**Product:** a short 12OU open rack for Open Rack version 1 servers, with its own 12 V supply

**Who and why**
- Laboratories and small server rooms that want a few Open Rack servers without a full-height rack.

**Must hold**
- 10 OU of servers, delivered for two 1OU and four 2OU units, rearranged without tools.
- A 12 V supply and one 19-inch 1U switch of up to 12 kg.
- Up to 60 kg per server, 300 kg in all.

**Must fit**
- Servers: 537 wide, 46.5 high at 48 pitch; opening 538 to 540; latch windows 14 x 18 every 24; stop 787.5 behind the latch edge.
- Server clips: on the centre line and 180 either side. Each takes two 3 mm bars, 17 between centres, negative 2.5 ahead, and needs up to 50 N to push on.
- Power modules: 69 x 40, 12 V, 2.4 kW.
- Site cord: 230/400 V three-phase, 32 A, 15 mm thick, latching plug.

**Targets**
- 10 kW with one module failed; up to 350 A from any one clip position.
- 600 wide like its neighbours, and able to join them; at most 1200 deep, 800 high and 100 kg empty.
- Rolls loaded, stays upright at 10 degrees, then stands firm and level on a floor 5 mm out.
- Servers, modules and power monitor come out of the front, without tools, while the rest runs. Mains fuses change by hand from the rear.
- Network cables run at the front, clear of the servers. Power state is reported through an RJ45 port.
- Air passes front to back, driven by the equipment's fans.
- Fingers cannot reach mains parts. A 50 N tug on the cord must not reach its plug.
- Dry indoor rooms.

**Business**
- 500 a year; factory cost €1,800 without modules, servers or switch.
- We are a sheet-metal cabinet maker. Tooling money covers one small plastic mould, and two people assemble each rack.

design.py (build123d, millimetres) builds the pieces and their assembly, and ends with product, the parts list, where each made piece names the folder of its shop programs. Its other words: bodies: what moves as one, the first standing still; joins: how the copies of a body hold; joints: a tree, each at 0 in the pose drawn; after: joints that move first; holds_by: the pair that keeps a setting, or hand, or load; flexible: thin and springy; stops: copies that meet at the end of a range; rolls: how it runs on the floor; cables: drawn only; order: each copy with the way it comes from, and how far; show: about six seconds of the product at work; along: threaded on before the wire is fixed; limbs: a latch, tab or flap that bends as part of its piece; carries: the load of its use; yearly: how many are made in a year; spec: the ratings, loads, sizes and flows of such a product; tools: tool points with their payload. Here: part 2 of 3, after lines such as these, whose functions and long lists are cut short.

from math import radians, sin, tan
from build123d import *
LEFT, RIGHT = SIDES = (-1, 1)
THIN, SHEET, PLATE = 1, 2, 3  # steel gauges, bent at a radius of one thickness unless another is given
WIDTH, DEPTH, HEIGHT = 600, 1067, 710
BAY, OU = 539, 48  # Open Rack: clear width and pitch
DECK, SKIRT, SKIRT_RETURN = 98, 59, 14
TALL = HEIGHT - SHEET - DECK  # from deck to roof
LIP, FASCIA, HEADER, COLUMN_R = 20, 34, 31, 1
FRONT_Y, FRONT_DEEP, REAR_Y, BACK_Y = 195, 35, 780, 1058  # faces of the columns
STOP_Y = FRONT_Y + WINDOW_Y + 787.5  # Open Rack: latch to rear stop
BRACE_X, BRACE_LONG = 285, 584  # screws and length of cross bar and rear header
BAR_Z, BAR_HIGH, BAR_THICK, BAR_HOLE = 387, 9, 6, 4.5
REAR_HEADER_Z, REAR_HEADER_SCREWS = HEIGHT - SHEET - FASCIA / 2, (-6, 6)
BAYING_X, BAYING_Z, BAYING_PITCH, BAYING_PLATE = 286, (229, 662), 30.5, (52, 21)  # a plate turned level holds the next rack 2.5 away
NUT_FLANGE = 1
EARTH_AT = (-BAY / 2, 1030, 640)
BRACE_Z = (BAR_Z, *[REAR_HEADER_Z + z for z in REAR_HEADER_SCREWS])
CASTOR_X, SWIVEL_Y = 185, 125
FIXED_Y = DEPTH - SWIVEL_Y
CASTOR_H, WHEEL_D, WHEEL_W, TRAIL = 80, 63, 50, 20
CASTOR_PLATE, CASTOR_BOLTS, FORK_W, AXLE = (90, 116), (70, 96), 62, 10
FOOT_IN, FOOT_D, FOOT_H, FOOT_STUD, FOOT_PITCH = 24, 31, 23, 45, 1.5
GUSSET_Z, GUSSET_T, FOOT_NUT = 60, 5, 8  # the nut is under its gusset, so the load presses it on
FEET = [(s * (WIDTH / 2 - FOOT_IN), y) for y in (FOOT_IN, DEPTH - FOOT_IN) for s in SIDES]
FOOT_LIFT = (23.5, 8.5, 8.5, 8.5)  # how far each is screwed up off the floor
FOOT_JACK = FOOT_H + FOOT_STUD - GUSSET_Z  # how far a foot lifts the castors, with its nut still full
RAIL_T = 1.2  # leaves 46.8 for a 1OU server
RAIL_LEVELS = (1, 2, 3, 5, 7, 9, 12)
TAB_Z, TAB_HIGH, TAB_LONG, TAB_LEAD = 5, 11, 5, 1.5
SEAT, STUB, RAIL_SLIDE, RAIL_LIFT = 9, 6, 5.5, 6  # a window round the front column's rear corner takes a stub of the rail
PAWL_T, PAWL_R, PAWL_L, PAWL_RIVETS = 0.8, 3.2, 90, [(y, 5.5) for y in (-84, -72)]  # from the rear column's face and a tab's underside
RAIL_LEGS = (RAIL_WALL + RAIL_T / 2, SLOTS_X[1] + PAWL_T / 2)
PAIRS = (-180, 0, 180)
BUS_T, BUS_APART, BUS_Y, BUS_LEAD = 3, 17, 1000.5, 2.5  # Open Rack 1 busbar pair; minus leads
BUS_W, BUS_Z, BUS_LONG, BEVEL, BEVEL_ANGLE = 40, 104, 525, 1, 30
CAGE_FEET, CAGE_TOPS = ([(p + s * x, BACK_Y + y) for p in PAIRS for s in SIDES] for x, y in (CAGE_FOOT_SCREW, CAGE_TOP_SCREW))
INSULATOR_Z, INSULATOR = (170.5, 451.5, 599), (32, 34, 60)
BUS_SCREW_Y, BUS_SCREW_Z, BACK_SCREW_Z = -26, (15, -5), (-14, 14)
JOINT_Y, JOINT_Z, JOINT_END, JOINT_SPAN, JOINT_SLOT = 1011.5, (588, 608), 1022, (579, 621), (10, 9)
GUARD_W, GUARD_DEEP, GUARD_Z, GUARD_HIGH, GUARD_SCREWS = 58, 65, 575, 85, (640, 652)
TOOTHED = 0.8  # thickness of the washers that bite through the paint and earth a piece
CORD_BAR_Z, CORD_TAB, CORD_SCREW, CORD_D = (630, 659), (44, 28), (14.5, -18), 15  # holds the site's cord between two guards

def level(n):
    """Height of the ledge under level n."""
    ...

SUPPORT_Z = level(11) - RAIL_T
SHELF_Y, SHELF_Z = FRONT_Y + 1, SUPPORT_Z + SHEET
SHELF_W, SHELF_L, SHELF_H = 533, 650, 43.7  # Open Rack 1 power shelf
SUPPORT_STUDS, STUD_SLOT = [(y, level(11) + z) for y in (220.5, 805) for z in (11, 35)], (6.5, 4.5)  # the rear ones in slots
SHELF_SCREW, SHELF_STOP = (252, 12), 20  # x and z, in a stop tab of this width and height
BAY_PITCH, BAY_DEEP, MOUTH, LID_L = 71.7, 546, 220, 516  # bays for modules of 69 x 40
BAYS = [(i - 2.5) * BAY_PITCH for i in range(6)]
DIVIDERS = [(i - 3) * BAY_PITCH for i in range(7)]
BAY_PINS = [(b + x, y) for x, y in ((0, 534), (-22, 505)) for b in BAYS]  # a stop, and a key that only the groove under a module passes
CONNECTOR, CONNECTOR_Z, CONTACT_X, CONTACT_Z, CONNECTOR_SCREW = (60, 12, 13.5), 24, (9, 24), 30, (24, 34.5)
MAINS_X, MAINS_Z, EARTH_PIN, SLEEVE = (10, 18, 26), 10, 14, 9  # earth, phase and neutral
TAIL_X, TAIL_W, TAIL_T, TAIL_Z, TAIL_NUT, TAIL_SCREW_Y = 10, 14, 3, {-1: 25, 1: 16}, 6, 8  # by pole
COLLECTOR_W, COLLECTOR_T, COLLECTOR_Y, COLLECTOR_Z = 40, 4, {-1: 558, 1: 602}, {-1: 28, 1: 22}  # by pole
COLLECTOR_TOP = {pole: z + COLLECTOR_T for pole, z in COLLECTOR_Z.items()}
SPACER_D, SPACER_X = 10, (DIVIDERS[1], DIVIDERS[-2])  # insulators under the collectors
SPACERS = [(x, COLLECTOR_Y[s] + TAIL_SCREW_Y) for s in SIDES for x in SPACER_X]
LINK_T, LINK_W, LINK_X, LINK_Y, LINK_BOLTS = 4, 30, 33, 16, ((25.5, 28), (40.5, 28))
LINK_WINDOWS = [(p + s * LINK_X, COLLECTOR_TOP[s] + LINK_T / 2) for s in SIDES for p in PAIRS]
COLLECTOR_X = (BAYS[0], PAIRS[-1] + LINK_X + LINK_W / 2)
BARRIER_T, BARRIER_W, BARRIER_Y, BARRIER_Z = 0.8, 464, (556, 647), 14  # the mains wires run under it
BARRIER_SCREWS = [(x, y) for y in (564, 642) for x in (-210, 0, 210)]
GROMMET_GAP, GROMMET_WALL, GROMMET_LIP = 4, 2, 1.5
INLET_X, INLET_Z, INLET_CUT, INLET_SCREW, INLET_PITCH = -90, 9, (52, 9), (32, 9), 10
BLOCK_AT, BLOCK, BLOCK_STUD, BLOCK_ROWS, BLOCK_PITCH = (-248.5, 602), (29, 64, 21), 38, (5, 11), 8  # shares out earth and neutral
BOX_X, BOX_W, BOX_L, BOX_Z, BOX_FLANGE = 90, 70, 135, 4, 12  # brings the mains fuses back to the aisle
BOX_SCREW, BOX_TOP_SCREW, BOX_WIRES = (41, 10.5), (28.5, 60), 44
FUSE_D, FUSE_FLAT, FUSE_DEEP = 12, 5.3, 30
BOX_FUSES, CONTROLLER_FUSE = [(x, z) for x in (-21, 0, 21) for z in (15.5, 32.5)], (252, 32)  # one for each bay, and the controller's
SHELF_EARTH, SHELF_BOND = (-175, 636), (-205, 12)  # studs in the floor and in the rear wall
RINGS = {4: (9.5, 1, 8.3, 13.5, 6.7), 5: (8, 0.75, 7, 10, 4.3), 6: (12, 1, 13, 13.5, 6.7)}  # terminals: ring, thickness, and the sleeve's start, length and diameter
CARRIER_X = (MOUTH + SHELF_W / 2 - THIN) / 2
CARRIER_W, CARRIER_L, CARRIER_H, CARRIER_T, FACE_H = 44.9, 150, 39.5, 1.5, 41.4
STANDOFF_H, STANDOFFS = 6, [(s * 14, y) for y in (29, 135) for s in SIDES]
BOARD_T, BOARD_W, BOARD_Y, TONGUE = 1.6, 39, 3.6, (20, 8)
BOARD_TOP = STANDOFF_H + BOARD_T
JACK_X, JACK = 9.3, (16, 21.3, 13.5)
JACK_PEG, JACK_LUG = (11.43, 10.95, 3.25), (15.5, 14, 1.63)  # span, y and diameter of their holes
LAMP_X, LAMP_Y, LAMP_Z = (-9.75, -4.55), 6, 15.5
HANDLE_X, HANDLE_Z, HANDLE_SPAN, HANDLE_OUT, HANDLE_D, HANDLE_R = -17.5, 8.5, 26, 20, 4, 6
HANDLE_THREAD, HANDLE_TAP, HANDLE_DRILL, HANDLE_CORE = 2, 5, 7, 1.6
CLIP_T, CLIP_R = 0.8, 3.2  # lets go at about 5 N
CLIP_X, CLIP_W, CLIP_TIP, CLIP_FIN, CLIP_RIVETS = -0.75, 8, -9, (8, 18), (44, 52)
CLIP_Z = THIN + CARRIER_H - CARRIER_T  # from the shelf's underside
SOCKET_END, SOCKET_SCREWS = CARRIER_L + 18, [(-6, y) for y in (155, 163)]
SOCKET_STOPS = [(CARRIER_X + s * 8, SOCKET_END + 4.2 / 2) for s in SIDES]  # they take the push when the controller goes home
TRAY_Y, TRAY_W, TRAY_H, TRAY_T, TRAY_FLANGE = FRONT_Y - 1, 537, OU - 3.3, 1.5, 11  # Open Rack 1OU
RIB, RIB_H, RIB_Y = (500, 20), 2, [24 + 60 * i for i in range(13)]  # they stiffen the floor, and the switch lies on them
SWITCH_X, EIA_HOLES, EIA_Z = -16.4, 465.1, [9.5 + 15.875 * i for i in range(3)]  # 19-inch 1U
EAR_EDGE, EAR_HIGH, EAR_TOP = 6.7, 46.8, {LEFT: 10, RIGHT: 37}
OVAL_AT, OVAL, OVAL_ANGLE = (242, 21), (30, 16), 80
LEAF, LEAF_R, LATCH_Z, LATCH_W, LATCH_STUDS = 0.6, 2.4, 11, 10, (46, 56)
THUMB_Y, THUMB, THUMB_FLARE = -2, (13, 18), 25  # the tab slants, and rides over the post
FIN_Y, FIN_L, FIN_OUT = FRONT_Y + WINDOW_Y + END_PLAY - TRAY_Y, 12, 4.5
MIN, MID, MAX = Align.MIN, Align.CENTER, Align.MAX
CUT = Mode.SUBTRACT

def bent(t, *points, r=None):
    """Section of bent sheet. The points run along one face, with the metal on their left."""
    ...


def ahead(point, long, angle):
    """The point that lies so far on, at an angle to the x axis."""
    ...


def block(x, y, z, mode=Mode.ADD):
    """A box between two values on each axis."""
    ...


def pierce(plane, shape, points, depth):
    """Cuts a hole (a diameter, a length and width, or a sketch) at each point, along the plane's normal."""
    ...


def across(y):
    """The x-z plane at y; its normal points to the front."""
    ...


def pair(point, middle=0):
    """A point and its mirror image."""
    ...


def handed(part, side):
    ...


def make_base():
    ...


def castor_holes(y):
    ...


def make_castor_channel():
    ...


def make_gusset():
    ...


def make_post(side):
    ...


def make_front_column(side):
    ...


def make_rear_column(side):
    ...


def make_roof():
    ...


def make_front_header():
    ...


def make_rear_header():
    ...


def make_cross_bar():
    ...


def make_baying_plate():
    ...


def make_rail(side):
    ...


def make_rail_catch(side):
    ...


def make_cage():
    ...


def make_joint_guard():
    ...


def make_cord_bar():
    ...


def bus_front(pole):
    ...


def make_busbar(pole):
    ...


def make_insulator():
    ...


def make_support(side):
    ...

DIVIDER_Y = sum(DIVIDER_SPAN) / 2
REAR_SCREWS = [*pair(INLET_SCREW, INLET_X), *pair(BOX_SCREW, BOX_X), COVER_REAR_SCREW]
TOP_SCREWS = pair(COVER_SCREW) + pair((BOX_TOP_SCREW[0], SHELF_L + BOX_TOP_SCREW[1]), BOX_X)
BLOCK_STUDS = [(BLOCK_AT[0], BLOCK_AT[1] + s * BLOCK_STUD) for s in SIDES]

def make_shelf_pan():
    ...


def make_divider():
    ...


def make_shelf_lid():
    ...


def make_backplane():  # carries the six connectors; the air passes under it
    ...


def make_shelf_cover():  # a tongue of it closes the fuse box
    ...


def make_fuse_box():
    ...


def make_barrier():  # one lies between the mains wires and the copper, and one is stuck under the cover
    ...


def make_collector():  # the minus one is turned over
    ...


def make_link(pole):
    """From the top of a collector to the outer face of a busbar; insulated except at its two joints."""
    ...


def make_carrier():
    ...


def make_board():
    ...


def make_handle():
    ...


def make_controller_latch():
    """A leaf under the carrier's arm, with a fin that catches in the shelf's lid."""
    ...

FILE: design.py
# ---------------------------------------------------------------- switch tray
def make_tray():
    x = TRAY_W / 2
    with BuildPart() as tray:
        with BuildSketch(across(SHEET)):
            add(bent(TRAY_T, (TRAY_FLANGE - x, TRAY_H), (-x, TRAY_H), (-x, 0), (x, 0), (x, TRAY_H), (x - TRAY_FLANGE, TRAY_H)))
        extrude(amount=TRAY_Y + SHEET - STOP_Y)
        block((-x, x), (0, 2 * SHEET), (TRAY_H - 3 * TRAY_T, TRAY_H), CUT)  # clears the brackets' bends
        for z, mode in ((TRAY_T, Mode.ADD), (0, CUT)):
            with BuildSketch(Plane.XY.offset(z)):
                with Locations(*[(0, y) for y in RIB_Y]):
                    SlotOverall(*[size + 2 * RIB_H for size in RIB])
            extrude(amount=RIB_H, taper=45, mode=mode)
        walls = Plane.YZ.offset(-x)
        pierce(walls, (FIN_L + 2, 5), [(FIN_Y + FIN_L / 2, LATCH_Z + LATCH_W + 1.5)], TRAY_W)
        pierce(walls, 3, [(y, LATCH_Z + LATCH_W / 2) for y in LATCH_STUDS], TRAY_W)
    return tray.part

def make_bracket(side):
    x, hole, top = TRAY_W / 2, EIA_HOLES / 2 + side * SWITCH_X, TRAY_H + SHEET
    flange, shoulder = (x - 2.5 - EAR_TOP[side], x - 2.5), TRAY_H - SHEET
    with BuildPart() as bracket:
        with BuildSketch(across(0)):
            with Locations((hole - EAR_EDGE, 0.5)):
                RectangleRounded(flange[0] - SHEET - hole + EAR_EDGE, EAR_HIGH - 0.5, 2, align=(MIN, MIN))
            with Locations((hole, 0.5)):
                Rectangle(x - hole, shoulder - 0.5, align=(MIN, MIN))
            if side == RIGHT:
                with Locations(OVAL_AT):
                    SlotOverall(*OVAL, rotation=OVAL_ANGLE, mode=CUT)
        extrude(amount=-SHEET)
        with BuildSketch(Plane.YZ.offset(flange[0])):  # lies on the tray's flange
            add(bent(SHEET, (LIP, top), (0, top), (0, shoulder - 1)))
        extrude(amount=EAR_TOP[side])
        block((x - 8.5, x), (0, SHEET), (LATCH_Z - 0.5, LATCH_Z + LATCH_W + LEAF_R + LEAF + 0.5), CUT)
        pierce(across(0), 6, [(hole, z) for z in EIA_Z], -SHEET)  # 19-inch rack; M5 nuts behind
    return handed(bracket.part, side)


def make_tray_latch(side):
    """A leaf on the tray's wall, with a fin that catches in a window of the column."""
    crest, tip = LATCH_W + LEAF_R + LEAF, ahead((-LEAF, THUMB_Y), THUMB[0], THUMB_FLARE - 90)
    with BuildPart() as latch:
        with BuildSketch():
            add(bent(LEAF, (-LEAF, LATCH_STUDS[1] + 5), (-LEAF, THUMB_Y), tip, r=LEAF_R))
        extrude(amount=LATCH_W)
        with BuildSketch():  # thumb tab
            with Locations(tip):
                Rectangle(LEAF, THUMB[0] - 2, rotation=THUMB_FLARE, align=(MIN, MIN))
        extrude(amount=THUMB[1])
        with BuildSketch(across(FIN_Y)):
            add(bent(LEAF, (FIN_OUT, crest), (-LEAF, crest), (-LEAF, 0), r=LEAF_R))
        extrude(amount=-FIN_L)
        with BuildSketch():  # lead-in
            Polygon((FIN_OUT, FIN_Y + 2), (FIN_OUT, FIN_Y + FIN_L), (LEAF_R + 0.1, FIN_Y + FIN_L), align=None)
        extrude(amount=crest, mode=CUT)
        pierce(Plane.YZ, 3.2, [(y, LATCH_W / 2) for y in LATCH_STUDS], -LEAF)
    return handed(latch.part, side)


# ---------------------------------------------------------------- bought parts
def turned(*profile):
    with BuildPart() as part:
        with BuildSketch(Plane.XZ):
            Polygon(*profile, align=None)
        revolve()
    return part.part


def hexagon(flats):
    with BuildSketch() as sketch:
        RegularPolygon(flats / 2, 6, major_radius=False)
    return sketch.sketch


def make_screw(d, long, head, high, key, crown=0.7):
    """A round head with a socket; crown is the share of its height that is rounded."""
    with BuildPart() as screw:
        Cylinder(head / 2, high, align=(MID, MID, MIN))
        fillet(screw.edges().sort_by(Axis.Z)[-1], crown * high)
        Cylinder(d / 2, long, align=(MID, MID, MAX))
        pierce(Plane.XY.offset(high), hexagon(key), [(0, 0)], -0.55 * high)
    return screw.part


def make_bolt(d, long, flats, high):
    with BuildPart() as bolt:
        extrude(hexagon(flats), amount=high)
        Cylinder(d / 2, long, align=(MID, MID, MAX))
    return bolt.part


def make_nut(d, flats, high, corners=6):
    with BuildPart() as nut:
        with BuildSketch():
            RegularPolygon(flats / 2, corners, major_radius=False, rotation=45 if corners == 4 else 0)
            Circle(d / 2, mode=CUT)
        extrude(amount=high)
    return nut.part


def make_ring(bore, outside, high):
    return turned((bore / 2, 0), (outside / 2, 0), (outside / 2, high), (bore / 2, high))


def make_clinch_nut(d, shank, body, high):
    return turned((d / 2, -0.9), (shank / 2, -0.9), (shank / 2, 0), (body / 2, 0), (body / 2, high), (d / 2, high))


def make_stud(d, long):
    return turned((0, 0), (d / 2, 0), (d / 2, long), (0, long))


def make_weld_stud():
    return turned((0, 0), (3.75, 0), (3.75, 1), (3, 1), (3, 16), (0, 16))


def make_rivet(grip):
    return turned((0, 1.2), (1.1, 0.9), (1.75, 0), (1, 0), (1, -grip), (1.75, -grip), (1.1, -grip - 0.9), (0, -grip - 1.2))


def make_baying_nut():
    with BuildPart() as nut:
        with BuildSketch():
            RectangleRounded(17.5, 17.5, 6, rotation=45)
        extrude(amount=NUT_FLANGE)
        add(turned((0, 0), (4.5, 0), (4.5, -SHEET), (5.5, -SHEET), (5.5, -SHEET - 1), (4.5, -SHEET - 1.5), (4.5, -14), (0, -14)))  # as set
        Hole(6 / 2)
    return nut.part

def make_foot():
    with BuildPart() as foot:
        add(turned((0, 0), (FOOT_D / 2 - 1, 0), (FOOT_D / 2, 1.5), (FOOT_D / 2, 4.5), (9.5, 10.5), (8.5, 15), (5, 15), (5, FOOT_H + FOOT_STUD), (0, FOOT_H + FOOT_STUD)))
        extrude(Plane.XY.offset(FOOT_H) * hexagon(16), amount=-6)
    return foot.part


def make_castor_plate(swivel):
    with BuildPart() as plate:
        with BuildSketch():
            RectangleRounded(*CASTOR_PLATE, 8)
        extrude(amount=-PLATE)
        pierce(Plane.XY, 9, castor_holes(0), -PLATE)
        add(turned((0, 0), (28, 0), (28, -7), (6, -7), (6, -14.2), (9, -14.2), (9, -16), (0, -16)) if swivel else fork(-PLATE, 0))
    return plate.part


def fork(top, trail):
    axle = (trail, WHEEL_D / 2 - CASTOR_H)
    with BuildPart() as legs:
        with BuildSketch(Plane.YZ):
            with Locations(axle):
                Circle(15)
            with Locations((0, top)):
                Rectangle(56, PLATE, align=(MID, MAX))
            make_hull()
        extrude(amount=FORK_W / 2, both=True)
        block((PLATE - FORK_W / 2, FORK_W / 2 - PLATE), (-WHEEL_D, WHEEL_D), (-CASTOR_H, top - PLATE), CUT)
        with Locations((0, *axle)):
            Cylinder(AXLE / 2, FORK_W + 4, rotation=(0, 90, 0))
    return legs.part


def make_castor_fork():
    with BuildPart() as swivel:
        add(fork(-11, TRAIL))
        add(turned((0, -11), (28, -11), (28, -7.1), (0, -7.1)))
        pierce(Plane.XY, 12.2, [(0, 0)], -15)
    return swivel.part


def make_castor_wheel():
    with BuildPart() as wheel:
        Cylinder(WHEEL_D / 2, WHEEL_W, rotation=(0, 90, 0))
        fillet(wheel.edges().filter_by(GeomType.CIRCLE), 2)
        Cylinder(10, FORK_W - 2 * PLATE - 0.4, rotation=(0, 90, 0))
        Cylinder(AXLE / 2 + 0.1, FORK_W, rotation=(0, 90, 0), mode=CUT)
    return wheel.part


def tail_screw(pole):
    """x and y, in the connector, of the thread in a tail."""
    return pole * TAIL_X, COLLECTOR_Y[pole] + TAIL_SCREW_Y - BAY_DEEP

def make_connector():
    """Four sockets for 12 V over a block for the mains. The earth pin makes first and steers the module, which floats in its bay."""
    wide, deep, high = CONNECTOR
    contacts, mains = [(s * x, CONTACT_Z) for x in CONTACT_X for s in SIDES], [(x, MAINS_Z) for x in MAINS_X]
    with BuildPart() as connector:
        block((-wide / 2, wide / 2), (-deep, 0), (CONNECTOR_Z, CONNECTOR_Z + high))
        with BuildSketch(across(-deep)):
            with Locations(*contacts):
                Circle(2.75)
            with Locations(*pair((23, CONNECTOR_Z + high - 2.5))):
                Rectangle(4, 4)
        extrude(amount=1.5)
        pierce(across(-deep - 1.5), 4, contacts, -10)
        with Locations(*[at(x, -deep - 1.5, z, BACK) for x, z in contacts]):
            Cone(2.5, 2, 1, align=(MID, MID, MIN), mode=CUT)
        block((MAINS_X[0] - 4, wide / 2), (-deep, 0), (MAINS_Z - 3, MAINS_Z + 3))
        block((MAINS_X[2] - 4, wide / 2), (-deep, 0), (MAINS_Z, CONNECTOR_Z))
        add(at(MAINS_X[0], -deep, MAINS_Z, FRONT) * turned((0, 0), (2, 0), (2, EARTH_PIN - 4), (0.5, EARTH_PIN), (0, EARTH_PIN)))
        pierce(across(-deep), 2.5, mains[1:], -10)
        with BuildSketch(across(0)):
            with Locations(*mains):
                Circle(2.5)
        extrude(amount=-SLEEVE)
        for pole in SIDES:  # copper tails; the plus one dips under the minus collector
            x, y = tail_screw(pole)
            tail, out = (x - TAIL_W / 2, x + TAIL_W / 2), TAIL_Z[-1]
            block(tail, (0, 4), (out, out + TAIL_T))
            block(tail, (4, 4 + TAIL_T), (TAIL_Z[pole], out + TAIL_T))
            block(tail, (4, y + TAIL_W / 2), (TAIL_Z[pole], TAIL_Z[pole] + TAIL_T))
            block((x - 5, x + 5), (y - 5, y + 5), (COLLECTOR_Z[pole] - TAIL_NUT, COLLECTOR_Z[pole]))
            pierce(Plane.XY, 5, [(x, y)], SHELF_H)
        pierce(across(0), 3, pair(CONNECTOR_SCREW), 7)
    return connector.part


def make_inlet():  # the plug of the site's cord latches in its shroud
    (wide, high), poles = INLET_CUT, [((i - 2) * INLET_PITCH, 0) for i in range(5)]
    with BuildPart() as inlet:
        Box(wide - 0.4, 15, high - 0.4, align=(MID, MAX, MID))
        Box(wide + 2, 20, high + 4, align=(MID, MIN, MID))
        Box(2 * INLET_SCREW[0] + 8, 3, high + 4, align=(MID, MIN, MID))
        pierce(across(20), (INLET_PITCH - 2, high), poles, 16)
        with Locations(*[at(x, 16, high / 2 + 2) for x in (-15, 15)]):
            Box(6, 3, 1.5, align=(MID, MID, MIN))
        pierce(across(0), 3.4, pair((INLET_SCREW[0], 0)), -3)
    return inlet.part


def make_terminal_block():  # an earth rail under a neutral rail
    wide, long, high = BLOCK
    with BuildPart() as terminals:
        Box(wide, long, high, align=(MID, MID, MIN))
        Box(wide / 2, 2 * BLOCK_STUD + 8, 3, align=(MID, MID, MIN))
        pierce(Plane.XY, 3.4, [(0, s * BLOCK_STUD) for s in SIDES], 3)
        pierce(Plane.YZ.offset(wide / 2), 4.2, [((i - 3) * BLOCK_PITCH, z - THIN) for i in range(7) for z in BLOCK_ROWS], -2)
        pierce(Plane.XY.offset(high), 5, [(x, (i - 3) * BLOCK_PITCH) for i in range(7) for x in (0, 8)], -6)  # wells of the clamping screws
    return terminals.part


def make_spacer(pole):
    long = COLLECTOR_Z[pole] - THIN
    return turned((0, 8), (2, 8), (2, 0), (SPACER_D / 2, 0), (SPACER_D / 2, long), (2, long), (2, long - 8), (0, long - 8))


def make_grommet(wide):
    with BuildPart() as grommet:
        for y, rim in (((-THIN - GROMMET_LIP, -THIN), 2 * GROMMET_WALL), ((-THIN, 0), GROMMET_WALL), ((0, GROMMET_LIP), 2 * GROMMET_WALL)):
            block((-wide / 2 - rim, wide / 2 + rim), y, (-GROMMET_GAP / 2 - rim, GROMMET_GAP / 2 + rim))
        pierce(across(GROMMET_LIP), (wide, GROMMET_GAP), [(0, 0)], THIN + 2 * GROMMET_LIP)
    return grommet.part


def make_cord_clip():
    r = CORD_D / 2 + 2.3
    with BuildPart() as clip:
        with BuildSketch(across(0)):
            with Locations((0, -r)):
                Circle(r)
                Circle(CORD_D / 2, mode=CUT)
            Rectangle(CORD_SCREW[0] + 6, 1.6, align=(MIN, MAX))
        extrude(amount=6, both=True)
        pierce(Plane.XY, 5.3, [(CORD_SCREW[0], 0)], -1.6)
    return clip.part


def make_fuse_holder():  # the fingers turn its fluted cap
    r = FUSE_D / 2
    with BuildPart() as holder:
        add(turned((0, -FUSE_DEEP), (r - 0.5, -FUSE_DEEP), (r - 0.5, -8), (r, -8), (r, 0), (r + 1.5, 0), (r + 1.5, 2.5), (r - 0.5, 2.5), (r - 0.5, 12), (0, 12)))
        block((FUSE_FLAT, r), (-r, r), (-FUSE_DEEP, 0), CUT)
        pierce(Plane.XY.offset(12), 1.5, [ahead((0, 0), r - 0.5, angle) for angle in range(15, 360, 30)], -7)
    return holder.part


def make_ring_terminal(d):
    ring, t, start, long, sleeve = RINGS[d]
    with BuildPart() as terminal:
        add(make_ring(d + 0.3, ring, t))
        block((d / 2 + 0.5, start + 1), (-sleeve / 4, sleeve / 4), (0, t))
        with Locations((start, 0, sleeve / 2)):
            Cylinder(sleeve / 2, long, rotation=(0, 90, 0), align=(MID, MID, MIN))
    return terminal.part


def make_socket():
    with BuildPart() as socket:
        block((-14, 14), (CARRIER_L, SOCKET_END), (0.3, 20))
        block((-10, 10), (CARRIER_L, SOCKET_END), (20, SHELF_H - 2 * THIN))
        with BuildSketch(across(CARRIER_L)):
            with Locations((0, STANDOFF_H + BOARD_T / 2)):
                Rectangle(TONGUE[0] + 0.4 + 3, BOARD_T + 0.2 + 3)
        extrude(amount=-1.5, taper=45, mode=CUT)  # funnel
        pierce(across(CARRIER_L), (TONGUE[0] + 0.4, BOARD_T + 0.2), [(0, STANDOFF_H + BOARD_T / 2)], -TONGUE[1] - 0.5)
        pierce(Plane.XY.offset(SHELF_H - 2 * THIN), 3, SOCKET_SCREWS, -7)
    return socket.part


def make_jack():
    with BuildPart() as jack:  # RJ45, latch up
        Box(*JACK, align=(MID, MIN, MIN))
        with Locations(*[(s * JACK_PEG[0] / 2, JACK_PEG[1]) for s in SIDES]):
            Cylinder(1.5, 3, align=(MID, MID, MAX))
        for wide, start, z in ((11.9, 0, (2, 8.8)), (6.3, 0, (8.8, 10.4)), (4.06, 0, (10.4, 12.4)), (6.3, 2.4, (10.4, 12.4))):
            block((-wide / 2, wide / 2), (start, 11), z, CUT)
    return jack.part


def make_lamp():
    with BuildPart() as lamp:
        block((-2.3, 2.3), (CARRIER_T + 0.2, LAMP_Y + 2), (0, LAMP_Z - BOARD_TOP + 2.3))
        with Locations((0, 0, LAMP_Z - BOARD_TOP)):
            Cylinder(1.5, 3, rotation=(-90, 0, 0), align=(MID, MID, MIN))
            Sphere(1.5)
    return lamp.part


def at(x, y, z, way=(0, 0, 1)):
    """A place whose z points along way: out of the work, for a screw."""
    return Plane((x, y, z), (0, 1, 0) if way[0] else (1, 0, 0), way).location


UP, DOWN, FRONT, BACK = (0, 0, 1), (0, 0, -1), (0, -1, 0), (0, 1, 0)
FUSES = [(BOX_X + x, SHELF_L + BOX_L, z) for x, z in BOX_FUSES] + [(CONTROLLER_FUSE[0], SHELF_L, CONTROLLER_FUSE[1])]
AXLE_Z = WHEEL_D / 2
SWIVELS = [(s * CASTOR_X, SWIVEL_Y) for s in SIDES]
WHEELS = [(s * CASTOR_X, y) for y in (SWIVEL_Y + TRAIL, FIXED_Y) for s in SIDES]

if __name__ == "__main__":
    shelf, tray = Pos(0, SHELF_Y, SHELF_Z), Pos(0, TRAY_Y, level(12))
    controller = shelf * Pos(CARRIER_X, 0, THIN)
    wall, web = TRAY_W / 2 - TRAY_T, (BUS_APART + BUS_T) / 2
    legs = [(s, Pos(s * (BAY / 2 + RAIL_LEGS[1] - RAIL_T / 2), REAR_Y, level(n) + TAB_Z)) for s in SIDES for n in RAIL_LEVELS]
    castor_bolts = [(s * CASTOR_X + x, y) for s in SIDES for x, y in castor_holes(SWIVEL_Y) + castor_holes(FIXED_Y)]
    baying = [(s * BAYING_X, z + k * BAYING_PITCH / 2) for s in SIDES for z in BAYING_Z for k in SIDES]
    supports = [at(s * (BAY / 2 - SHEET), y, z, (s, 0, 0)) for s in SIDES for y, z in SUPPORT_STUDS]
    joints = [at(p + s * (web + LINK_T), JOINT_Y, z, (s, 0, 0)) for s in SIDES for p in PAIRS for z in JOINT_Z]
    links = [shelf * at(p + s * x, COLLECTOR_Y[s] + y, COLLECTOR_TOP[s] + LINK_T) for s in SIDES for p in PAIRS for x, y in LINK_BOLTS]
    studs = [tray * at(s * TRAY_W / 2, y, LATCH_Z + LATCH_W / 2, (-s, 0, 0)) for s in SIDES for y in LATCH_STUDS]
    tails = [shelf * Pos(b + s * TAIL_X, COLLECTOR_Y[s] + TAIL_SCREW_Y, COLLECTOR_TOP[s]) for s in SIDES for b in BAYS]
    feeds = [tails[5], tails[11]]  # the controller's leads lie under the last tail screws
    tail_washers = [p * Pos(0, 0, RINGS[5][1] * (p in feeds)) for p in tails]
    fuses = [shelf * at(*place, BACK) for place in FUSES]
    spacers = [shelf * Pos(x, y, 0) for x, y in SPACERS]
    deck_screws = [Pos(x, y, DECK + THIN) for x, y in CAGE_FEET]
    guard_screws = [at(p, BACK_Y + THIN, z, BACK) for p in PAIRS for z in GUARD_SCREWS]
    bar_screws = [at(s * BRACE_X, BACK_Y + BAR_THICK, BAR_Z, BACK) for s in SIDES]
    header_screws = [at(s * BRACE_X, BACK_Y + SHEET, z, BACK) for s in SIDES for z in BRACE_Z[1:]]
    on_washer, cord_bar = Pos(0, 0, TOOTHED), Pos(INLET_X, BACK_Y + THIN + TOOTHED + SHEET, CORD_BAR_Z[0])
    earth = at(*EARTH_AT, (1, 0, 0))
    bonds = [shelf * Pos(*SHELF_EARTH, 0), shelf * at(SHELF_BOND[0], SHELF_L - THIN, SHELF_BOND[1], BACK) * Rot(0, 0, 180)]

    def each(part, places):
        return [place * part for place in places]

    assembly = Compound(children=[
        Pos(0, 0, DECK) * make_base(),  # Base-1
        *each(make_castor_channel(), [Pos(-CASTOR_X, DEPTH, CASTOR_H) * Rot(0, 0, 180), Pos(CASTOR_X, 0, CASTOR_H)]),  # Castor channel
        *each(make_nut(8, 14, 6.5, 4), [Pos(x, y, CASTOR_H + PLATE) for x, y in castor_bolts]),  # Castor nut
        *each(make_gusset(), [Pos(x, y, GUSSET_Z) for x, y in FEET]),  # Gusset
        *each(make_nut(10, 17, FOOT_NUT, 4), [at(x, y, GUSSET_Z, DOWN) for x, y in FEET]),  # Foot nut
        *each(make_clinch_nut(4, 5.4, 7.9, 2), [at(x, y, DECK - PLATE, DOWN) for x, y in CAGE_FEET]),  # Deck nut
        *each(make_nut(4, 7, 3.5, 4), [at(s * BRACE_X, BACK_Y - SHEET, z, FRONT) for s in SIDES for z in BRACE_Z]),  # Column nut
        Pos(-BAY / 2, 0, DECK) * make_post(LEFT),  # Left post-1
        Pos(BAY / 2, 0, DECK) * make_post(RIGHT),  # Right post-1
        Pos(-BAY / 2, FRONT_Y, DECK) * make_front_column(LEFT),  # Left front column-1
        Pos(BAY / 2, FRONT_Y, DECK) * make_front_column(RIGHT),  # Right front column-1
        Pos(-BAY / 2, REAR_Y, DECK) * make_rear_column(LEFT),  # Left rear column-1
        Pos(BAY / 2, REAR_Y, DECK) * make_rear_column(RIGHT),  # Right rear column-1
        Pos(0, FRONT_Y, DECK + TALL) * make_front_header(),  # Front header-1
        Pos(0, 0, HEIGHT) * make_roof(),  # Roof-1
        earth * make_weld_stud(),  # Earth stud-1
        *each(make_nut(6, 10, 5.2), [earth * Pos(0, 0, z) for z in (1, 8.7)]),  # Earth nut
        earth * Pos(0, 0, 6.2) * Rot(0, 0, -90) * make_ring_terminal(6),  # Frame terminal-1
        *each(make_castor_plate(True), [Pos(x, y, CASTOR_H) for x, y in SWIVELS]),  # Swivel plate
        *each(make_castor_fork(), [Pos(x, y, CASTOR_H) for x, y in SWIVELS]),  # Swivel fork
        *each(make_castor_wheel(), [Pos(x, y, AXLE_Z) for x, y in WHEELS[:2]]),  # Swivel wheel
        *each(make_castor_plate(False), [Pos(x, y, CASTOR_H) for x, y in WHEELS[2:]]),  # Fixed castor
        *each(make_castor_wheel(), [Pos(x, y, AXLE_Z) for x, y in WHEELS[2:]]),  # Fixed wheel
        *each(make_screw(8, 16, 13, 8, 6, 0.1), [at(x, y, CASTOR_H - PLATE, DOWN) for x, y in castor_bolts]),  # Castor bolt
        *each(make_foot(), [Pos(x, y, z) for (x, y), z in zip(FEET, FOOT_LIFT)]),  # Levelling foot
        *each(make_nut(10, 16, 5), [at(x, y, GUSSET_Z - FOOT_NUT, DOWN) for x, y in FEET]),  # Lock nut
        *each(make_baying_nut(), [at(x, 0, z, FRONT) for x, z in baying]),  # Baying nut
        *each(make_baying_plate(), [at(-BAYING_X, -NUT_FLANGE, z, FRONT) for z in BAYING_Z]),  # Baying plate
        *each(make_screw(6, 16, 10.5, 3.3, 4), [at(x, -NUT_FLANGE - SHEET, z, FRONT) for x, z in baying[:4]]),  # Baying screw
        *each(make_rail(LEFT), [Pos(-BAY / 2, FRONT_Y, level(n)) for n in RAIL_LEVELS]),  # Left rail
        *each(make_rail(RIGHT), [Pos(BAY / 2, FRONT_Y, level(n)) for n in RAIL_LEVELS]),  # Right rail
        *each(make_rail_catch(LEFT), [p for s, p in legs if s == LEFT]),  # Left catch
        *each(make_rail_catch(RIGHT), [p for s, p in legs if s == RIGHT]),  # Right catch
        *each(make_rivet(RAIL_T + PAWL_T), [p * at(s * RAIL_T, y, z, (s, 0, 0)) for s, p in legs for y, z in PAWL_RIVETS]),  # Catch rivet
        *each(make_cage(), [Pos(p, BACK_Y, DECK) for p in PAIRS]),  # Cage
        *each(make_clinch_nut(5, 6.4, 8.7, 2), [at(x, y, DECK + TALL - THIN, DOWN) for x, y in CAGE_TOPS]),  # Cage nut
        *each(make_screw(5, 12, 9.5, 2.75, 3), [Pos(x, y, HEIGHT) for x, y in CAGE_TOPS]),  # Roof screw
        *each(make_screw(4, 8, 7.6, 2.2, 2.5), [p * on_washer for p in deck_screws]),  # Deck screw
        *each(make_clinch_nut(4, 5.4, 7.9, 2), [at(p, BACK_Y - THIN, z, FRONT) for p in PAIRS for z in (BAR_Z, *GUARD_SCREWS)]),  # Back nut
        *each(make_busbar(-1), [Pos(p - BUS_APART / 2, bus_front(-1), BUS_Z) for p in PAIRS]),  # Minus busbar
        *each(make_busbar(1), [Pos(p + BUS_APART / 2, bus_front(1), BUS_Z) for p in PAIRS]),  # Plus busbar
        *each(make_clinch_nut(6, 8.7, 11, 4), [j * at(0, 0, -LINK_T - t, DOWN) for places, t in ((joints, BUS_T), (links, COLLECTOR_T)) for j in places]),  # Bus nut
        *each(make_insulator(), [Pos(p, BACK_Y - THIN, z) for p in PAIRS for z in INSULATOR_Z]),  # Insulator
        *each(make_screw(3.5, 13, 6.6, 2.9, 2.5, 0.4), [at(p + s * web, BACK_Y - THIN + BUS_SCREW_Y, z + s * dz, (s, 0, 0)) for p in PAIRS for s in SIDES for z in INSULATOR_Z for dz in BUS_SCREW_Z]),  # Bar screw
        *each(make_screw(3.5, 9.5, 6.6, 2.9, 2.5, 0.4), [at(p, BACK_Y, z + dz, BACK) for p in PAIRS for z in INSULATOR_Z for dz in BACK_SCREW_Z]),  # Insulator screw
        *each(make_joint_guard(), [Pos(p, BACK_Y, GUARD_Z) for p in PAIRS]),  # Joint guard
        *each(make_screw(4, 8, 7.6, 2.2, 2.5), [p * on_washer * Pos(0, 0, SHEET * (i < 4)) for i, p in enumerate(guard_screws)]),  # Guard screw
        cord_bar * make_cord_bar(),  # Cord bar-1
        cord_bar * Pos(*CORD_SCREW, SHEET) * make_clinch_nut(5, 6.4, 8.7, 2),  # Clip nut-1
        cord_bar * Pos(0, CORD_SCREW[1], 0) * make_cord_clip(),  # Cord clip-1
        cord_bar * at(*CORD_SCREW, -1.6, DOWN) * make_screw(5, 8, 9.5, 2.75, 3),  # Clip screw-1
        Pos(0, BACK_Y, BAR_Z) * make_cross_bar(),  # Cross bar-1

        *each(make_screw(4, 10, 7.6, 2.2, 2.5), [at(x, BACK_Y + BAR_THICK, BAR_Z, BACK) for x in PAIRS]),  # Cross bar screw
        *each(make_screw(4, 14, 7.6, 2.2, 2.5), [p * on_washer for p in bar_screws]),  # Bar end screw
        Pos(0, BACK_Y, REAR_HEADER_Z) * make_rear_header(),  # Rear header-1
        *each(make_screw(4, 10, 7.6, 2.2, 2.5), [p * on_washer for p in header_screws]),  # Header screw
        *each(make_ring(4.3, 8, TOOTHED), deck_screws + bar_screws + header_screws + guard_screws),  # Bond washer
        Pos(-BAY / 2, SHELF_Y, SUPPORT_Z) * make_support(LEFT),  # Left support-1
        Pos(BAY / 2, SHELF_Y, SUPPORT_Z) * make_support(RIGHT),  # Right support-1
        *each(make_stud(4, 10), supports),  # Support stud
        *each(make_ring(4.3, 8, TOOTHED), [p * Pos(0, 0, 2 * SHEET) for p in supports] + [p * Pos(0, 0, 2) for p in bonds]),  # Toothed washer
        *each(make_nut(4, 7, 3.2), [p * Pos(0, 0, 2 * SHEET) * on_washer for p in supports]),  # Support nut
        shelf * make_shelf_pan(),  # Shelf pan-1
        *each(make_divider(), [shelf * Pos(x, DIVIDER_Y, 0) for x in DIVIDERS] + [shelf * Pos(MOUTH - THIN / 2, DIVIDER_Y, 0) * Rot(0, 0, 180)]),  # Divider
        shelf * make_shelf_lid(),  # Shelf lid-1
        shelf * Pos(0, SHELF_L, 0) * make_shelf_cover(),  # Shelf cover-1

        *each(make_clinch_nut(4, 5.4, 7.9, 2), [shelf * at(x, SHELF_L - THIN, z, FRONT) for x, z in pair(SHELF_SCREW)]),  # Shelf nut
        *each(make_screw(4, 6, 7.6, 2.2, 2.5), [shelf * at(x, SHELF_L + SHEET, z, BACK) for x, z in pair(SHELF_SCREW)]),  # Shelf screw
        *each(make_clinch_nut(3, 4.2, 6.3, 1.5), [shelf * at(x, SHELF_L - THIN, z, FRONT) for x, z in REAR_SCREWS]),  # Rear nut
        *each(make_clinch_nut(3, 4.2, 6.3, 1.5), [shelf * at(x, y, SHELF_H - 2 * THIN, DOWN) for x, y in TOP_SCREWS]),  # Cover nut
        *each(make_ring(3, 4.2, STANDOFF_H), [shelf * Pos(x, y, 0) for x, y in BAY_PINS]),  # Bay pin
        shelf * Pos(0, BAY_DEEP, 0) * make_backplane(),  # Backplane-1
        *each(make_connector(), [shelf * Pos(b, BAY_DEEP, 0) for b in BAYS]),  # Module connector
        *each(make_screw(3, 8, 5.6, 2.4, 2, 0.5), [shelf * at(x, BAY_DEEP + SHEET, z, BACK) for b in BAYS for x, z in pair(CONNECTOR_SCREW, b)]),  # Connector screw
        *each(make_ring(3, 4.2, BARRIER_Z), [shelf * Pos(x, y, 0) for x, y in BARRIER_SCREWS]),  # Barrier standoff
        *each(make_barrier(), [shelf * Pos(0, 0, z) for z in (BARRIER_Z, SHELF_H - THIN - BARRIER_T)]),  # Barrier
        *each(make_screw(3, 5, 5.7, 1.65, 2), [shelf * Pos(x, y, BARRIER_Z + BARRIER_T) for x, y in BARRIER_SCREWS]),  # Barrier screw
        *each(make_stud(4, 8), spacers),  # Spacer stud
        *each(make_spacer(-1), [p * Pos(0, 0, THIN) for p in spacers[:2]]),  # Minus spacer
        *each(make_spacer(1), [p * Pos(0, 0, THIN) for p in spacers[2:]]),  # Plus spacer
        *each(make_collector(), [shelf * Pos(0, COLLECTOR_Y[s], COLLECTOR_Z[s] + COLLECTOR_T / 2) * Rot(0, 90 - 90 * s, 0) for s in SIDES]),  # Collector
        *each(make_screw(4, 10, 7.6, 2.2, 2.5), [p * Pos(0, 0, COLLECTOR_TOP[SIDES[i // 2]]) for i, p in enumerate(spacers)]),  # Spacer screw
        *each(make_ring_terminal(5), feeds),  # Feed terminal
        *each(make_ring(5.3, 11, 1.2), tail_washers),  # Tail washer
        *each(make_screw(5, 12, 9.5, 2.75, 3), [p * Pos(0, 0, 1.2) for p in tail_washers]),  # Tail screw
        *each(make_link(-1), [shelf * Pos(p, COLLECTOR_Y[-1], COLLECTOR_TOP[-1]) for p in PAIRS]),  # Minus link
        *each(make_link(1), [shelf * Pos(p, COLLECTOR_Y[1], COLLECTOR_TOP[1]) for p in PAIRS]),  # Plus link
        *each(make_ring(6.4, 14, 1.5), joints + links + [earth * Pos(0, 0, 7.2)]),  # Conical washer
        *each(make_bolt(6, 12, 10, 4), [j * Pos(0, 0, 1.5) for j in joints]),  # Link bolt
        *each(make_screw(6, 14, 10.5, 3.3, 4), [j * Pos(0, 0, 1.5) for j in links]),  # Collector screw
        *each(make_grommet(LINK_W), [shelf * Pos(x, SHELF_L, z) for x, z in LINK_WINDOWS]),  # Link grommet
        shelf * Pos(BOX_X, SHELF_L, BOX_SCREW[1]) * make_grommet(BOX_WIRES),  # Wire grommet-1
        shelf * Pos(INLET_X, SHELF_L, INLET_Z) * make_inlet(),  # Mains inlet-1
        *each(make_screw(3, 6, 5.6, 2.4, 2, 0.5), [shelf * at(x, SHELF_L + 3, z, BACK) for x, z in REAR_SCREWS[:2]]),  # Inlet screw
        shelf * Pos(*BLOCK_AT, THIN) * make_terminal_block(),  # Terminal block-1
        *each(make_stud(3, 8), [shelf * Pos(x, y, 0) for x, y in BLOCK_STUDS]),  # Block stud
        *each(make_nut(3, 5.5, 2.4), [shelf * Pos(x, y, THIN + 3) for x, y in BLOCK_STUDS]),  # Block nut
        shelf * Pos(BOX_X, SHELF_L, 0) * make_fuse_box(),  # Fuse box-1
        *each(make_screw(3, 5, 5.7, 1.65, 2), [shelf * at(x, SHELF_L + THIN, z, BACK) for x, z in REAR_SCREWS[2:]] + [shelf * Pos(x, y, SHELF_H) for x, y in TOP_SCREWS]),  # Cover screw
        *each(make_fuse_holder(), fuses[:6]),  # Mains fuse
        fuses[6] * make_fuse_holder(),  # Controller fuse-1
        *each(make_nut(12, 14, 2), [p * at(0, 0, -THIN, DOWN) for p in fuses]),  # Fuse nut
        *each(make_stud(4, 8), bonds),  # Shelf earth stud
        *each(make_ring_terminal(4), [p * Pos(0, 0, THIN) for p in bonds]),  # Earth terminal
        *each(make_nut(4, 7, 3.2), [p * Pos(0, 0, 2.8) for p in bonds]),  # Shelf earth nut
        *each(make_ring(3, 4.2, STANDOFF_H), [shelf * Pos(x, y, 0) for x, y in SOCKET_STOPS]),  # Socket stop
        controller * make_socket(),  # Controller socket-1
        *each(make_screw(3, 6, 5.7, 1.65, 2), [shelf * Pos(CARRIER_X + x, y, SHELF_H) for x, y in SOCKET_SCREWS]),  # Socket screw
        controller * make_carrier(),  # Controller carrier-1
        *each(make_ring(3, 4.2, STANDOFF_H), [controller * Pos(x, y, 0) for x, y in STANDOFFS]),  # Standoff
        controller * Pos(0, 0, STANDOFF_H) * make_board(),  # Controller board-1
        *each(make_screw(3, 6, 5.6, 2.4, 2, 0.5), [controller * Pos(x, y, BOARD_TOP) for x, y in STANDOFFS]),  # Board screw
        controller * Pos(JACK_X, 0, BOARD_TOP) * make_jack(),  # Network jack-1
        *each(make_lamp(), [controller * Pos(x, 0, BOARD_TOP) for x in LAMP_X]),  # Status LED
        controller * Pos(HANDLE_X, 0, HANDLE_Z) * make_handle(),  # Handle-1
        *each(make_screw(HANDLE_THREAD, 5, 4, 1.6, 1.3, 0.5), [controller * at(HANDLE_X, CARRIER_T, HANDLE_Z + z, BACK) for z in (0, HANDLE_SPAN)]),  # Handle screw
        shelf * Pos(CARRIER_X + CLIP_X, 0, CLIP_Z) * make_controller_latch(),  # Controller latch-1
        *each(make_rivet(CARRIER_T + CLIP_T), [controller * Pos(CLIP_X, y, CARRIER_H) for y in CLIP_RIVETS]),  # Latch rivet
        tray * make_tray(),  # Switch tray-1
        tray * make_bracket(LEFT),  # Left bracket-1
        tray * make_bracket(RIGHT),  # Right bracket-1
        *each(make_nut(5, 9, 4.2, 4), [tray * at(SWITCH_X + s * EIA_HOLES / 2, SHEET, z, BACK) for s in SIDES for z in EIA_Z]),  # Bracket nut
        tray * Pos(-wall, 0, LATCH_Z) * make_tray_latch(LEFT),  # Left latch-1
        tray * Pos(wall, 0, LATCH_Z) * make_tray_latch(RIGHT),  # Right latch-1
        *each(make_stud(3, 6), studs),  # Latch stud
        *each(make_nut(3, 5.5, 2.4), [p * Pos(0, 0, TRAY_T + LEAF) for p in studs]),  # Latch nut
    ])


# ---------------------------------------------------------------- product
POLES = ((-1, "Minus"), (1, "Plus"))
BLACK, GREY, ZINC = "#2f3130 paint", "#7b8388 zinc steel", "zinc steel"
RAILS = len(RAIL_LEVELS)


def copies(name, last, first=1):
    return [f"{name}-{i}" for i in range(first, last + 1)]


def put(names, way=UP, travel=30):
    return {"put": [names] if isinstance(names, str) else names, "from": way, "travel": travel}


def made(material, finish, *names):
    return {name: {"folder": name.lower().replace(" ", "_"), "material": material, "finish": finish} for name in names}


def bought(name, finish, material="steel", **more):
    return {"bought": name, "finish": finish, "material": material, **more}


def thread(d, pitch, start, end, male=False):
    return {"male": male, "d": d, "pitch": pitch, "from": start, "to": end}


def weld_nut(d, pitch, high, finish=BLACK):
    return bought(f"square weld nut DIN 928 M{d}", finish, "mild steel S235", threads=[thread(d, pitch, (0, 0, 0), (0, 0, high))])


def both(name):
    return [f"Left {name}", f"Right {name}"]


def in_shelf(x, y, z):
    return [x, SHELF_Y + y, SHELF_Z + z]


def wire(d, colour, *points):
    return {"d": d, "finish": f"{colour} plastic", "through": [["frame", in_shelf(*p), way] for p, way in points]}


def inlet_pole(n):
    """Inside the shelf: earth, neutral, and the three phases."""
    return INLET_X + (n - 2) * INLET_PITCH, SHELF_L - 15, INLET_Z


def fuse_end(i, side):
    x, y, z = FUSES[i]
    return x + side * 2.5, y - FUSE_DEEP, z


def block_way(i, row):
    """Row 0 is the earth, row 1 the neutral; the last way takes the feed."""
    return BLOCK_AT[0] + BLOCK[0] / 2 - 2, BLOCK_AT[1] + (i - 3) * BLOCK_PITCH, BLOCK_ROWS[row]


def sleeve_end(d):
    """How far a ring terminal's wire begins from its stud, and how high over its face."""
    _, _, start, long, sleeve = RINGS[d]
    return start + long, sleeve / 2


def floor_run(start, end, y, z):
    """The two corners of a wire that crosses the shelf."""
    way = 1 if end > start else -1
    turn = min(8, abs(end - start) / 3)
    return [((x, y, z), (way, 0, 0)) for x in (start + way * turn, end - way * turn)]


def bay_wires(i):
    """1.5 mm2, under the barrier: earth and neutral from the block, and a phase by way of the bay's fuse. A phase's two wires share a ferrule."""
    phase, colour = inlet_pole(2 + i // 2), ("brown", "black", "grey")[i // 2]
    out, back = ([(BOX_X + 3.5 * (2 * i + k - 5.5), SHELF_L + y, BOX_SCREW[1]) for y in (-10, 10)] for k in (0, 1))

    def to_bay(start, pin, z):
        x = BAYS[i] + MAINS_X[pin]
        return [*floor_run(start, x, 578 + 3.2 * i, z), *[((x, BAY_DEEP + y, MAINS_Z), FRONT) for y in (SLEEVE + 4, SLEEVE)]]

    return [wire(3, "green", (block_way(i, 0), (1, 0, 0)), *to_bay(-BARRIER_W / 2 + 20, 0, 3)),
            wire(3, "blue", (block_way(i, 1), (1, 0, 0)), *to_bay(-BARRIER_W / 2 + 20, 2, 6.2)),
            wire(3, colour, (phase, FRONT), *floor_run(phase[0], out[0][0], 620 + 3.2 * (i // 2), 3 + 3.2 * (i % 2)), *[(p, BACK) for p in (*out, fuse_end(i, LEFT))]),
            wire(3, colour, *[(p, FRONT) for p in (fuse_end(i, RIGHT), *back[::-1])], *to_bay(back[0][0], 1, 9.4))]


def feed_wires():
    """12 V for the controller, from the last bay's tails; the plus passes its fuse."""
    out, up = sleeve_end(5)
    minus, plus = (((BAYS[-1] + s * TAIL_X + out, COLLECTOR_Y[s] + TAIL_SCREW_Y, COLLECTOR_TOP[s] + up), (1, 0, 0)) for s in SIDES)
    channel = {s: [((CARRIER_X + 4 * s, y, z), FRONT) for y, z in ((BAY_DEEP, 30), (LID_L - 40, 10), (SOCKET_END, 10))] for s in SIDES}
    minus_on, plus_on = (((COLLECTOR_X[1], *end[0][1:]), (1, 0, 0)) for end in (minus, plus))
    return [wire(2, "black", minus, minus_on, *channel[LEFT]), wire(2, "red", plus, plus_on, (fuse_end(6, LEFT), BACK)),
            wire(2, "red", (fuse_end(6, RIGHT), FRONT), *channel[RIGHT])]


def supply_wires():
    """4 mm2: earth from the inlet to its stud and from the shelf to the frame; earth and neutral from the inlet to the block."""
    (out, up), (down, off) = sleeve_end(4), sleeve_end(6)
    x, y, z = EARTH_AT[0] + 6.2 + off, EARTH_AT[1] - SHELF_Y, EARTH_AT[2] - SHELF_Z - down
    return [wire(4, "green", ((SHELF_EARTH[0] + out, SHELF_EARTH[1], THIN + up), (1, 0, 0)), ((inlet_pole(0)[0] - 10, 627, 4.5), (1, 0, 0)), (inlet_pole(0), BACK)),
            wire(4, "green", ((SHELF_BOND[0] - out, SHELF_L + up, SHELF_BOND[1]), (-1, 0, 0)), ((-240, SHELF_L + 20, 14), BACK), ((x + 5, y - 25, 14), BACK), ((x, y, z), UP)),
            *[wire(4, colour, (inlet_pole(n), FRONT), *floor_run(inlet_pole(n)[0], -BARRIER_W / 2 + 10, 625 - 4.5 * n, 9), (block_way(6, n), (-1, 0, 0)))
              for n, colour in enumerate(("green", "blue"))]]


def data_wires():
    # the management bus, over the barrier from connector to connector and on to the controller; its two cores as one line
    pins, rises = ([(b, y, z) for b in BAYS] for y, z in ((BAY_DEEP, COLLECTOR_Z[-1] - 1), (BAY_DEEP + 7, 33)))
    ends = [[(rise, DOWN), (pin, FRONT)] for rise, pin in zip(rises[1:], pins[1:])]
    ends.append([((CARRIER_X, y, z), FRONT) for y, z in ((BAY_DEEP, 34), (LID_L - 40, 14), (SOCKET_END, 14))])
    return [wire(2, "white", (pin, BACK), (rise, UP), *floor_run(pin[0], pin[0] + 60, COLLECTOR_Y[-1] + 2, 38.5), *end) for pin, rise, end in zip(pins, rises, ends)]


def cage_steps(k):
    nuts = [copies("Bus nut", 6 * i + 2 * k + 2, 6 * i + 2 * k + 1) for i in (0, 1)]
    screws = [copies("Bar screw", 12 * k + 6 * i + 6, 12 * k + 6 * i + 1) for i in (0, 1)]
    bars = [{"group": f"{pole} bar {k + 1}", "steps": [put(f"{pole} busbar-{k + 1}"), put(nuts[i], (-s, 0, 0))]} for i, (s, pole) in enumerate(POLES)]
    pair = [put(f"@Minus bar {k + 1}"), put(copies("Insulator", 3 * k + 3, 3 * k + 1), (1, 0, 0)), put(screws[0], (-1, 0, 0)),
            put(f"@Plus bar {k + 1}", (1, 0, 0)), put(screws[1], (1, 0, 0))]
    return [*bars, {"group": f"pair {k + 1}", "steps": pair},
            {"group": f"cage {k + 1}", "steps": [put(f"Cage-{k + 1}"), put(copies("Cage nut", 2 * k + 2, 2 * k + 1), DOWN),
                                                 put(copies("Back nut", 3 * k + 3, 3 * k + 1), FRONT, 60), put(f"@pair {k + 1}", FRONT, 70),
                                                 put(copies("Insulator screw", 6 * k + 6, 6 * k + 1), BACK)]},
            put(f"@cage {k + 1}", BACK, 90)]


def rail_steps(side, hand, i):
    k = i + RAILS * (side == RIGHT)
    return [{"group": f"rail {k}", "steps": [put(f"{hand} rail-{i}"), put(f"{hand} catch-{i}", DOWN), put(copies("Catch rivet", 2 * k, 2 * k - 1), (side, 0, 0))]},
            {"put": [f"@rail {k}"], "path": [[0, -RAIL_SLIDE, 0], [0, 0, RAIL_LIFT], [-side * 33, 0, 0], [0, -REAR_Y - 20, 0]]}]


def slide_out(name, body, start, travel, latches, hold):
    return {"name": name, "type": "slide", "on": "frame", "moves": body, "at": start, "axis": FRONT, "range": [0, travel], "comes_out": True,
            "after": latches, "holds_by": hold}


SWIVEL = "low swivel castor, top plate 116 x 90, 63 x 50 nylon, 250 kg"
FIXED = "low fixed castor, top plate 116 x 90, 63 x 50 nylon, 250 kg"
UPRIGHTS = [f"{name}-1" for name in both("post") + both("front column") + both("rear column")]
WHEEL_COPIES = copies("Swivel wheel", 2) + copies("Fixed wheel", 2)
TRAY_PRESS, CLIP_PRESS = 6, 5  # degrees that free the latches
TRAY_ROOT, CLIP_ROOT = LATCH_STUDS[0] - 4, CLIP_RIVETS[0] - 4
FOOT_TURNS = [[360 * (lift + mm) / FOOT_PITCH for mm in (-max(FOOT_LIFT), 0, FOOT_JACK)] for lift in FOOT_LIFT]  # right up, on the floor, right down
FEEDS = [name for _, pole in POLES for kind in ("busbar", "link") for name in copies(f"{pole} {kind}", 3)]
FLOOR_INSERTS = ["Shelf earth stud-1", *copies("Socket stop", 2), *copies("Bay pin", 12), *copies("Barrier standoff", 6), *copies("Spacer stud", 4), *copies("Block stud", 2)]
WALL_INSERTS = ["Shelf earth stud-2", *copies("Shelf nut", 2), *copies("Rear nut", 5)]

product = {
    "name": "12OU open rack with power shelf",
    "yearly": 500,

    "pieces": {
        **made("steel DC01", BLACK, "Base", "Castor channel", *both("post"), *both("front column"), *both("rear column"), "Front header", "Rear header",
               "Roof", "Cage", "Joint guard"),
        **made("mild steel S235", BLACK, "Gusset", "Cross bar"),
        **made("galvanised steel DX51D", GREY, "Baying plate", *both("rail"), *both("support"), "Shelf pan", "Divider", "Shelf lid", "Shelf cover",
               "Backplane", "Fuse box", "Cord bar", "Controller carrier", "Switch tray", *both("bracket")),
        **made("copper", "nickel", "Minus busbar", "Plus busbar", "Collector"),  # half-hard C11000
        **made("copper", "#7b8388 paint", "Minus link", "Plus link"),  # nickel plated, then insulated with epoxy powder
        **made("PC V0", "black plastic", "Barrier"),
        **made("PA6-GF30 V0", "black plastic", "Insulator"),
        **made("stainless steel 304", "stainless steel", "Handle"),
        **made("FR4", "green", "Controller board"),
        **{name: {**piece, "flexible": True} for name, piece in made("stainless spring steel 301", "stainless steel", *both("latch"), *both("catch"), "Controller latch").items()},
        "Castor nut": weld_nut(8, 1.25, 6.5),
        "Foot nut": weld_nut(10, FOOT_PITCH, FOOT_NUT),
        "Column nut": weld_nut(4, 0.7, 3.5),
        "Bracket nut": weld_nut(5, 0.8, 4.2, "#7b8388 paint"),
        "Earth stud": bought("weld stud M6 x 16, ISO 13918 PT, steel 4.8, copper plated", "copper plated steel", "mild steel S235",
                             threads=[thread(6, 1, (0, 0, 1), (0, 0, 16), True)]),
        "Swivel plate": bought(SWIVEL, "blackened steel", grams=330),
        "Swivel fork": bought(SWIVEL, "blackened steel", grams=320),
        "Swivel wheel": bought(SWIVEL, "#2f3130 plastic", "PA6", grams=170),
        "Fixed castor": bought(FIXED, "blackened steel", grams=480),
        "Fixed wheel": bought(FIXED, "#2f3130 plastic", "PA6", grams=170),
        "Levelling foot": bought("steel levelling foot M10 x 45, base 31, 300 kg", "blackened steel",
                                 threads=[thread(10, FOOT_PITCH, (0, 0, FOOT_H), (0, 0, FOOT_H + FOOT_STUD), True)]),
        "Baying nut": bought("blind rivet nut M6, large flange, steel", "#444645 paint", set=True, threads=[thread(6, 1, (0, 0, -5), (0, 0, -14))]),
        "Baying screw": {"bought": "ISO7380 M6x16", "finish": "blackened steel"},
        **dict.fromkeys(("Toothed washer", "Bond washer"), bought("toothed lock washer DIN 6798 A M4", ZINC)),
        "Conical washer": bought("conical spring washer DIN 6796 M6, 14 x 6.4 x 1.5, drawn flat", ZINC),
        "Tail washer": bought("conical spring washer DIN 6796 M5, 11 x 5.3 x 1.2, drawn flat", ZINC),
        "Module connector": bought("power module connector, 12 V 200 A, 230 V 16 A with leading earth pin, touch-proof", "#7b8388 plastic", "PBT-GF30 V0", grams=70, threads=[
            *[thread(3, 0.5, (x, 0, z), (x, -7, z)) for x, z in pair(CONNECTOR_SCREW)],
            *[thread(5, 0.8, (*tail_screw(s), COLLECTOR_Z[s]), (*tail_screw(s), COLLECTOR_Z[s] - TAIL_NUT)) for s in SIDES]]),

        "Mains inlet": bought("panel inlet for a latching plug, 5 poles, earth leading, 400 V 32 A, touch-proof", "black plastic", "PA6 V0", grams=45),
        "Terminal block": bought("distribution terminal block, earth and neutral, 2 x 7 ways, 400 V 63 A, touch-proof", "blue plastic", "PA6 V0", grams=80),
        **{f"{pole} spacer": bought(f"insulating spacer 10 x {COLLECTOR_Z[s] - THIN}, M4 inserts at both ends", "black plastic", "PA6-GF30 V0", grams=4, threads=[
            thread(4, 0.7, (0, 0, 0), (0, 0, 8)), thread(4, 0.7, (0, 0, COLLECTOR_Z[s] - THIN), (0, 0, COLLECTOR_Z[s] - THIN - 8))]) for s, pole in POLES},
        **{name: bought(f"rectangular grommet, opening {wide} x {GROMMET_GAP}, for a 1 mm panel, UL94 V0", "black rubber", "silicone", grams=1.5)
           for name, wide in (("Link grommet", LINK_W), ("Wire grommet", BOX_WIRES))},
        "Cord clip": bought("rubber-lined steel cable clamp for a 15 mm cord, M5", ZINC, grams=9),
        **{name: bought(f"panel fuse holder 5 x 20, 250 V 16 A, touch-proof, finger-grip cap, with ceramic fuse {rating}", "black plastic", "PBT-GF30 V0", grams=7,
                        threads=[thread(FUSE_D, 1, (0, 0, 0), (0, 0, -8), True)]) for name, rating in (("Mains fuse", "T16A"), ("Controller fuse", "T2A"))},
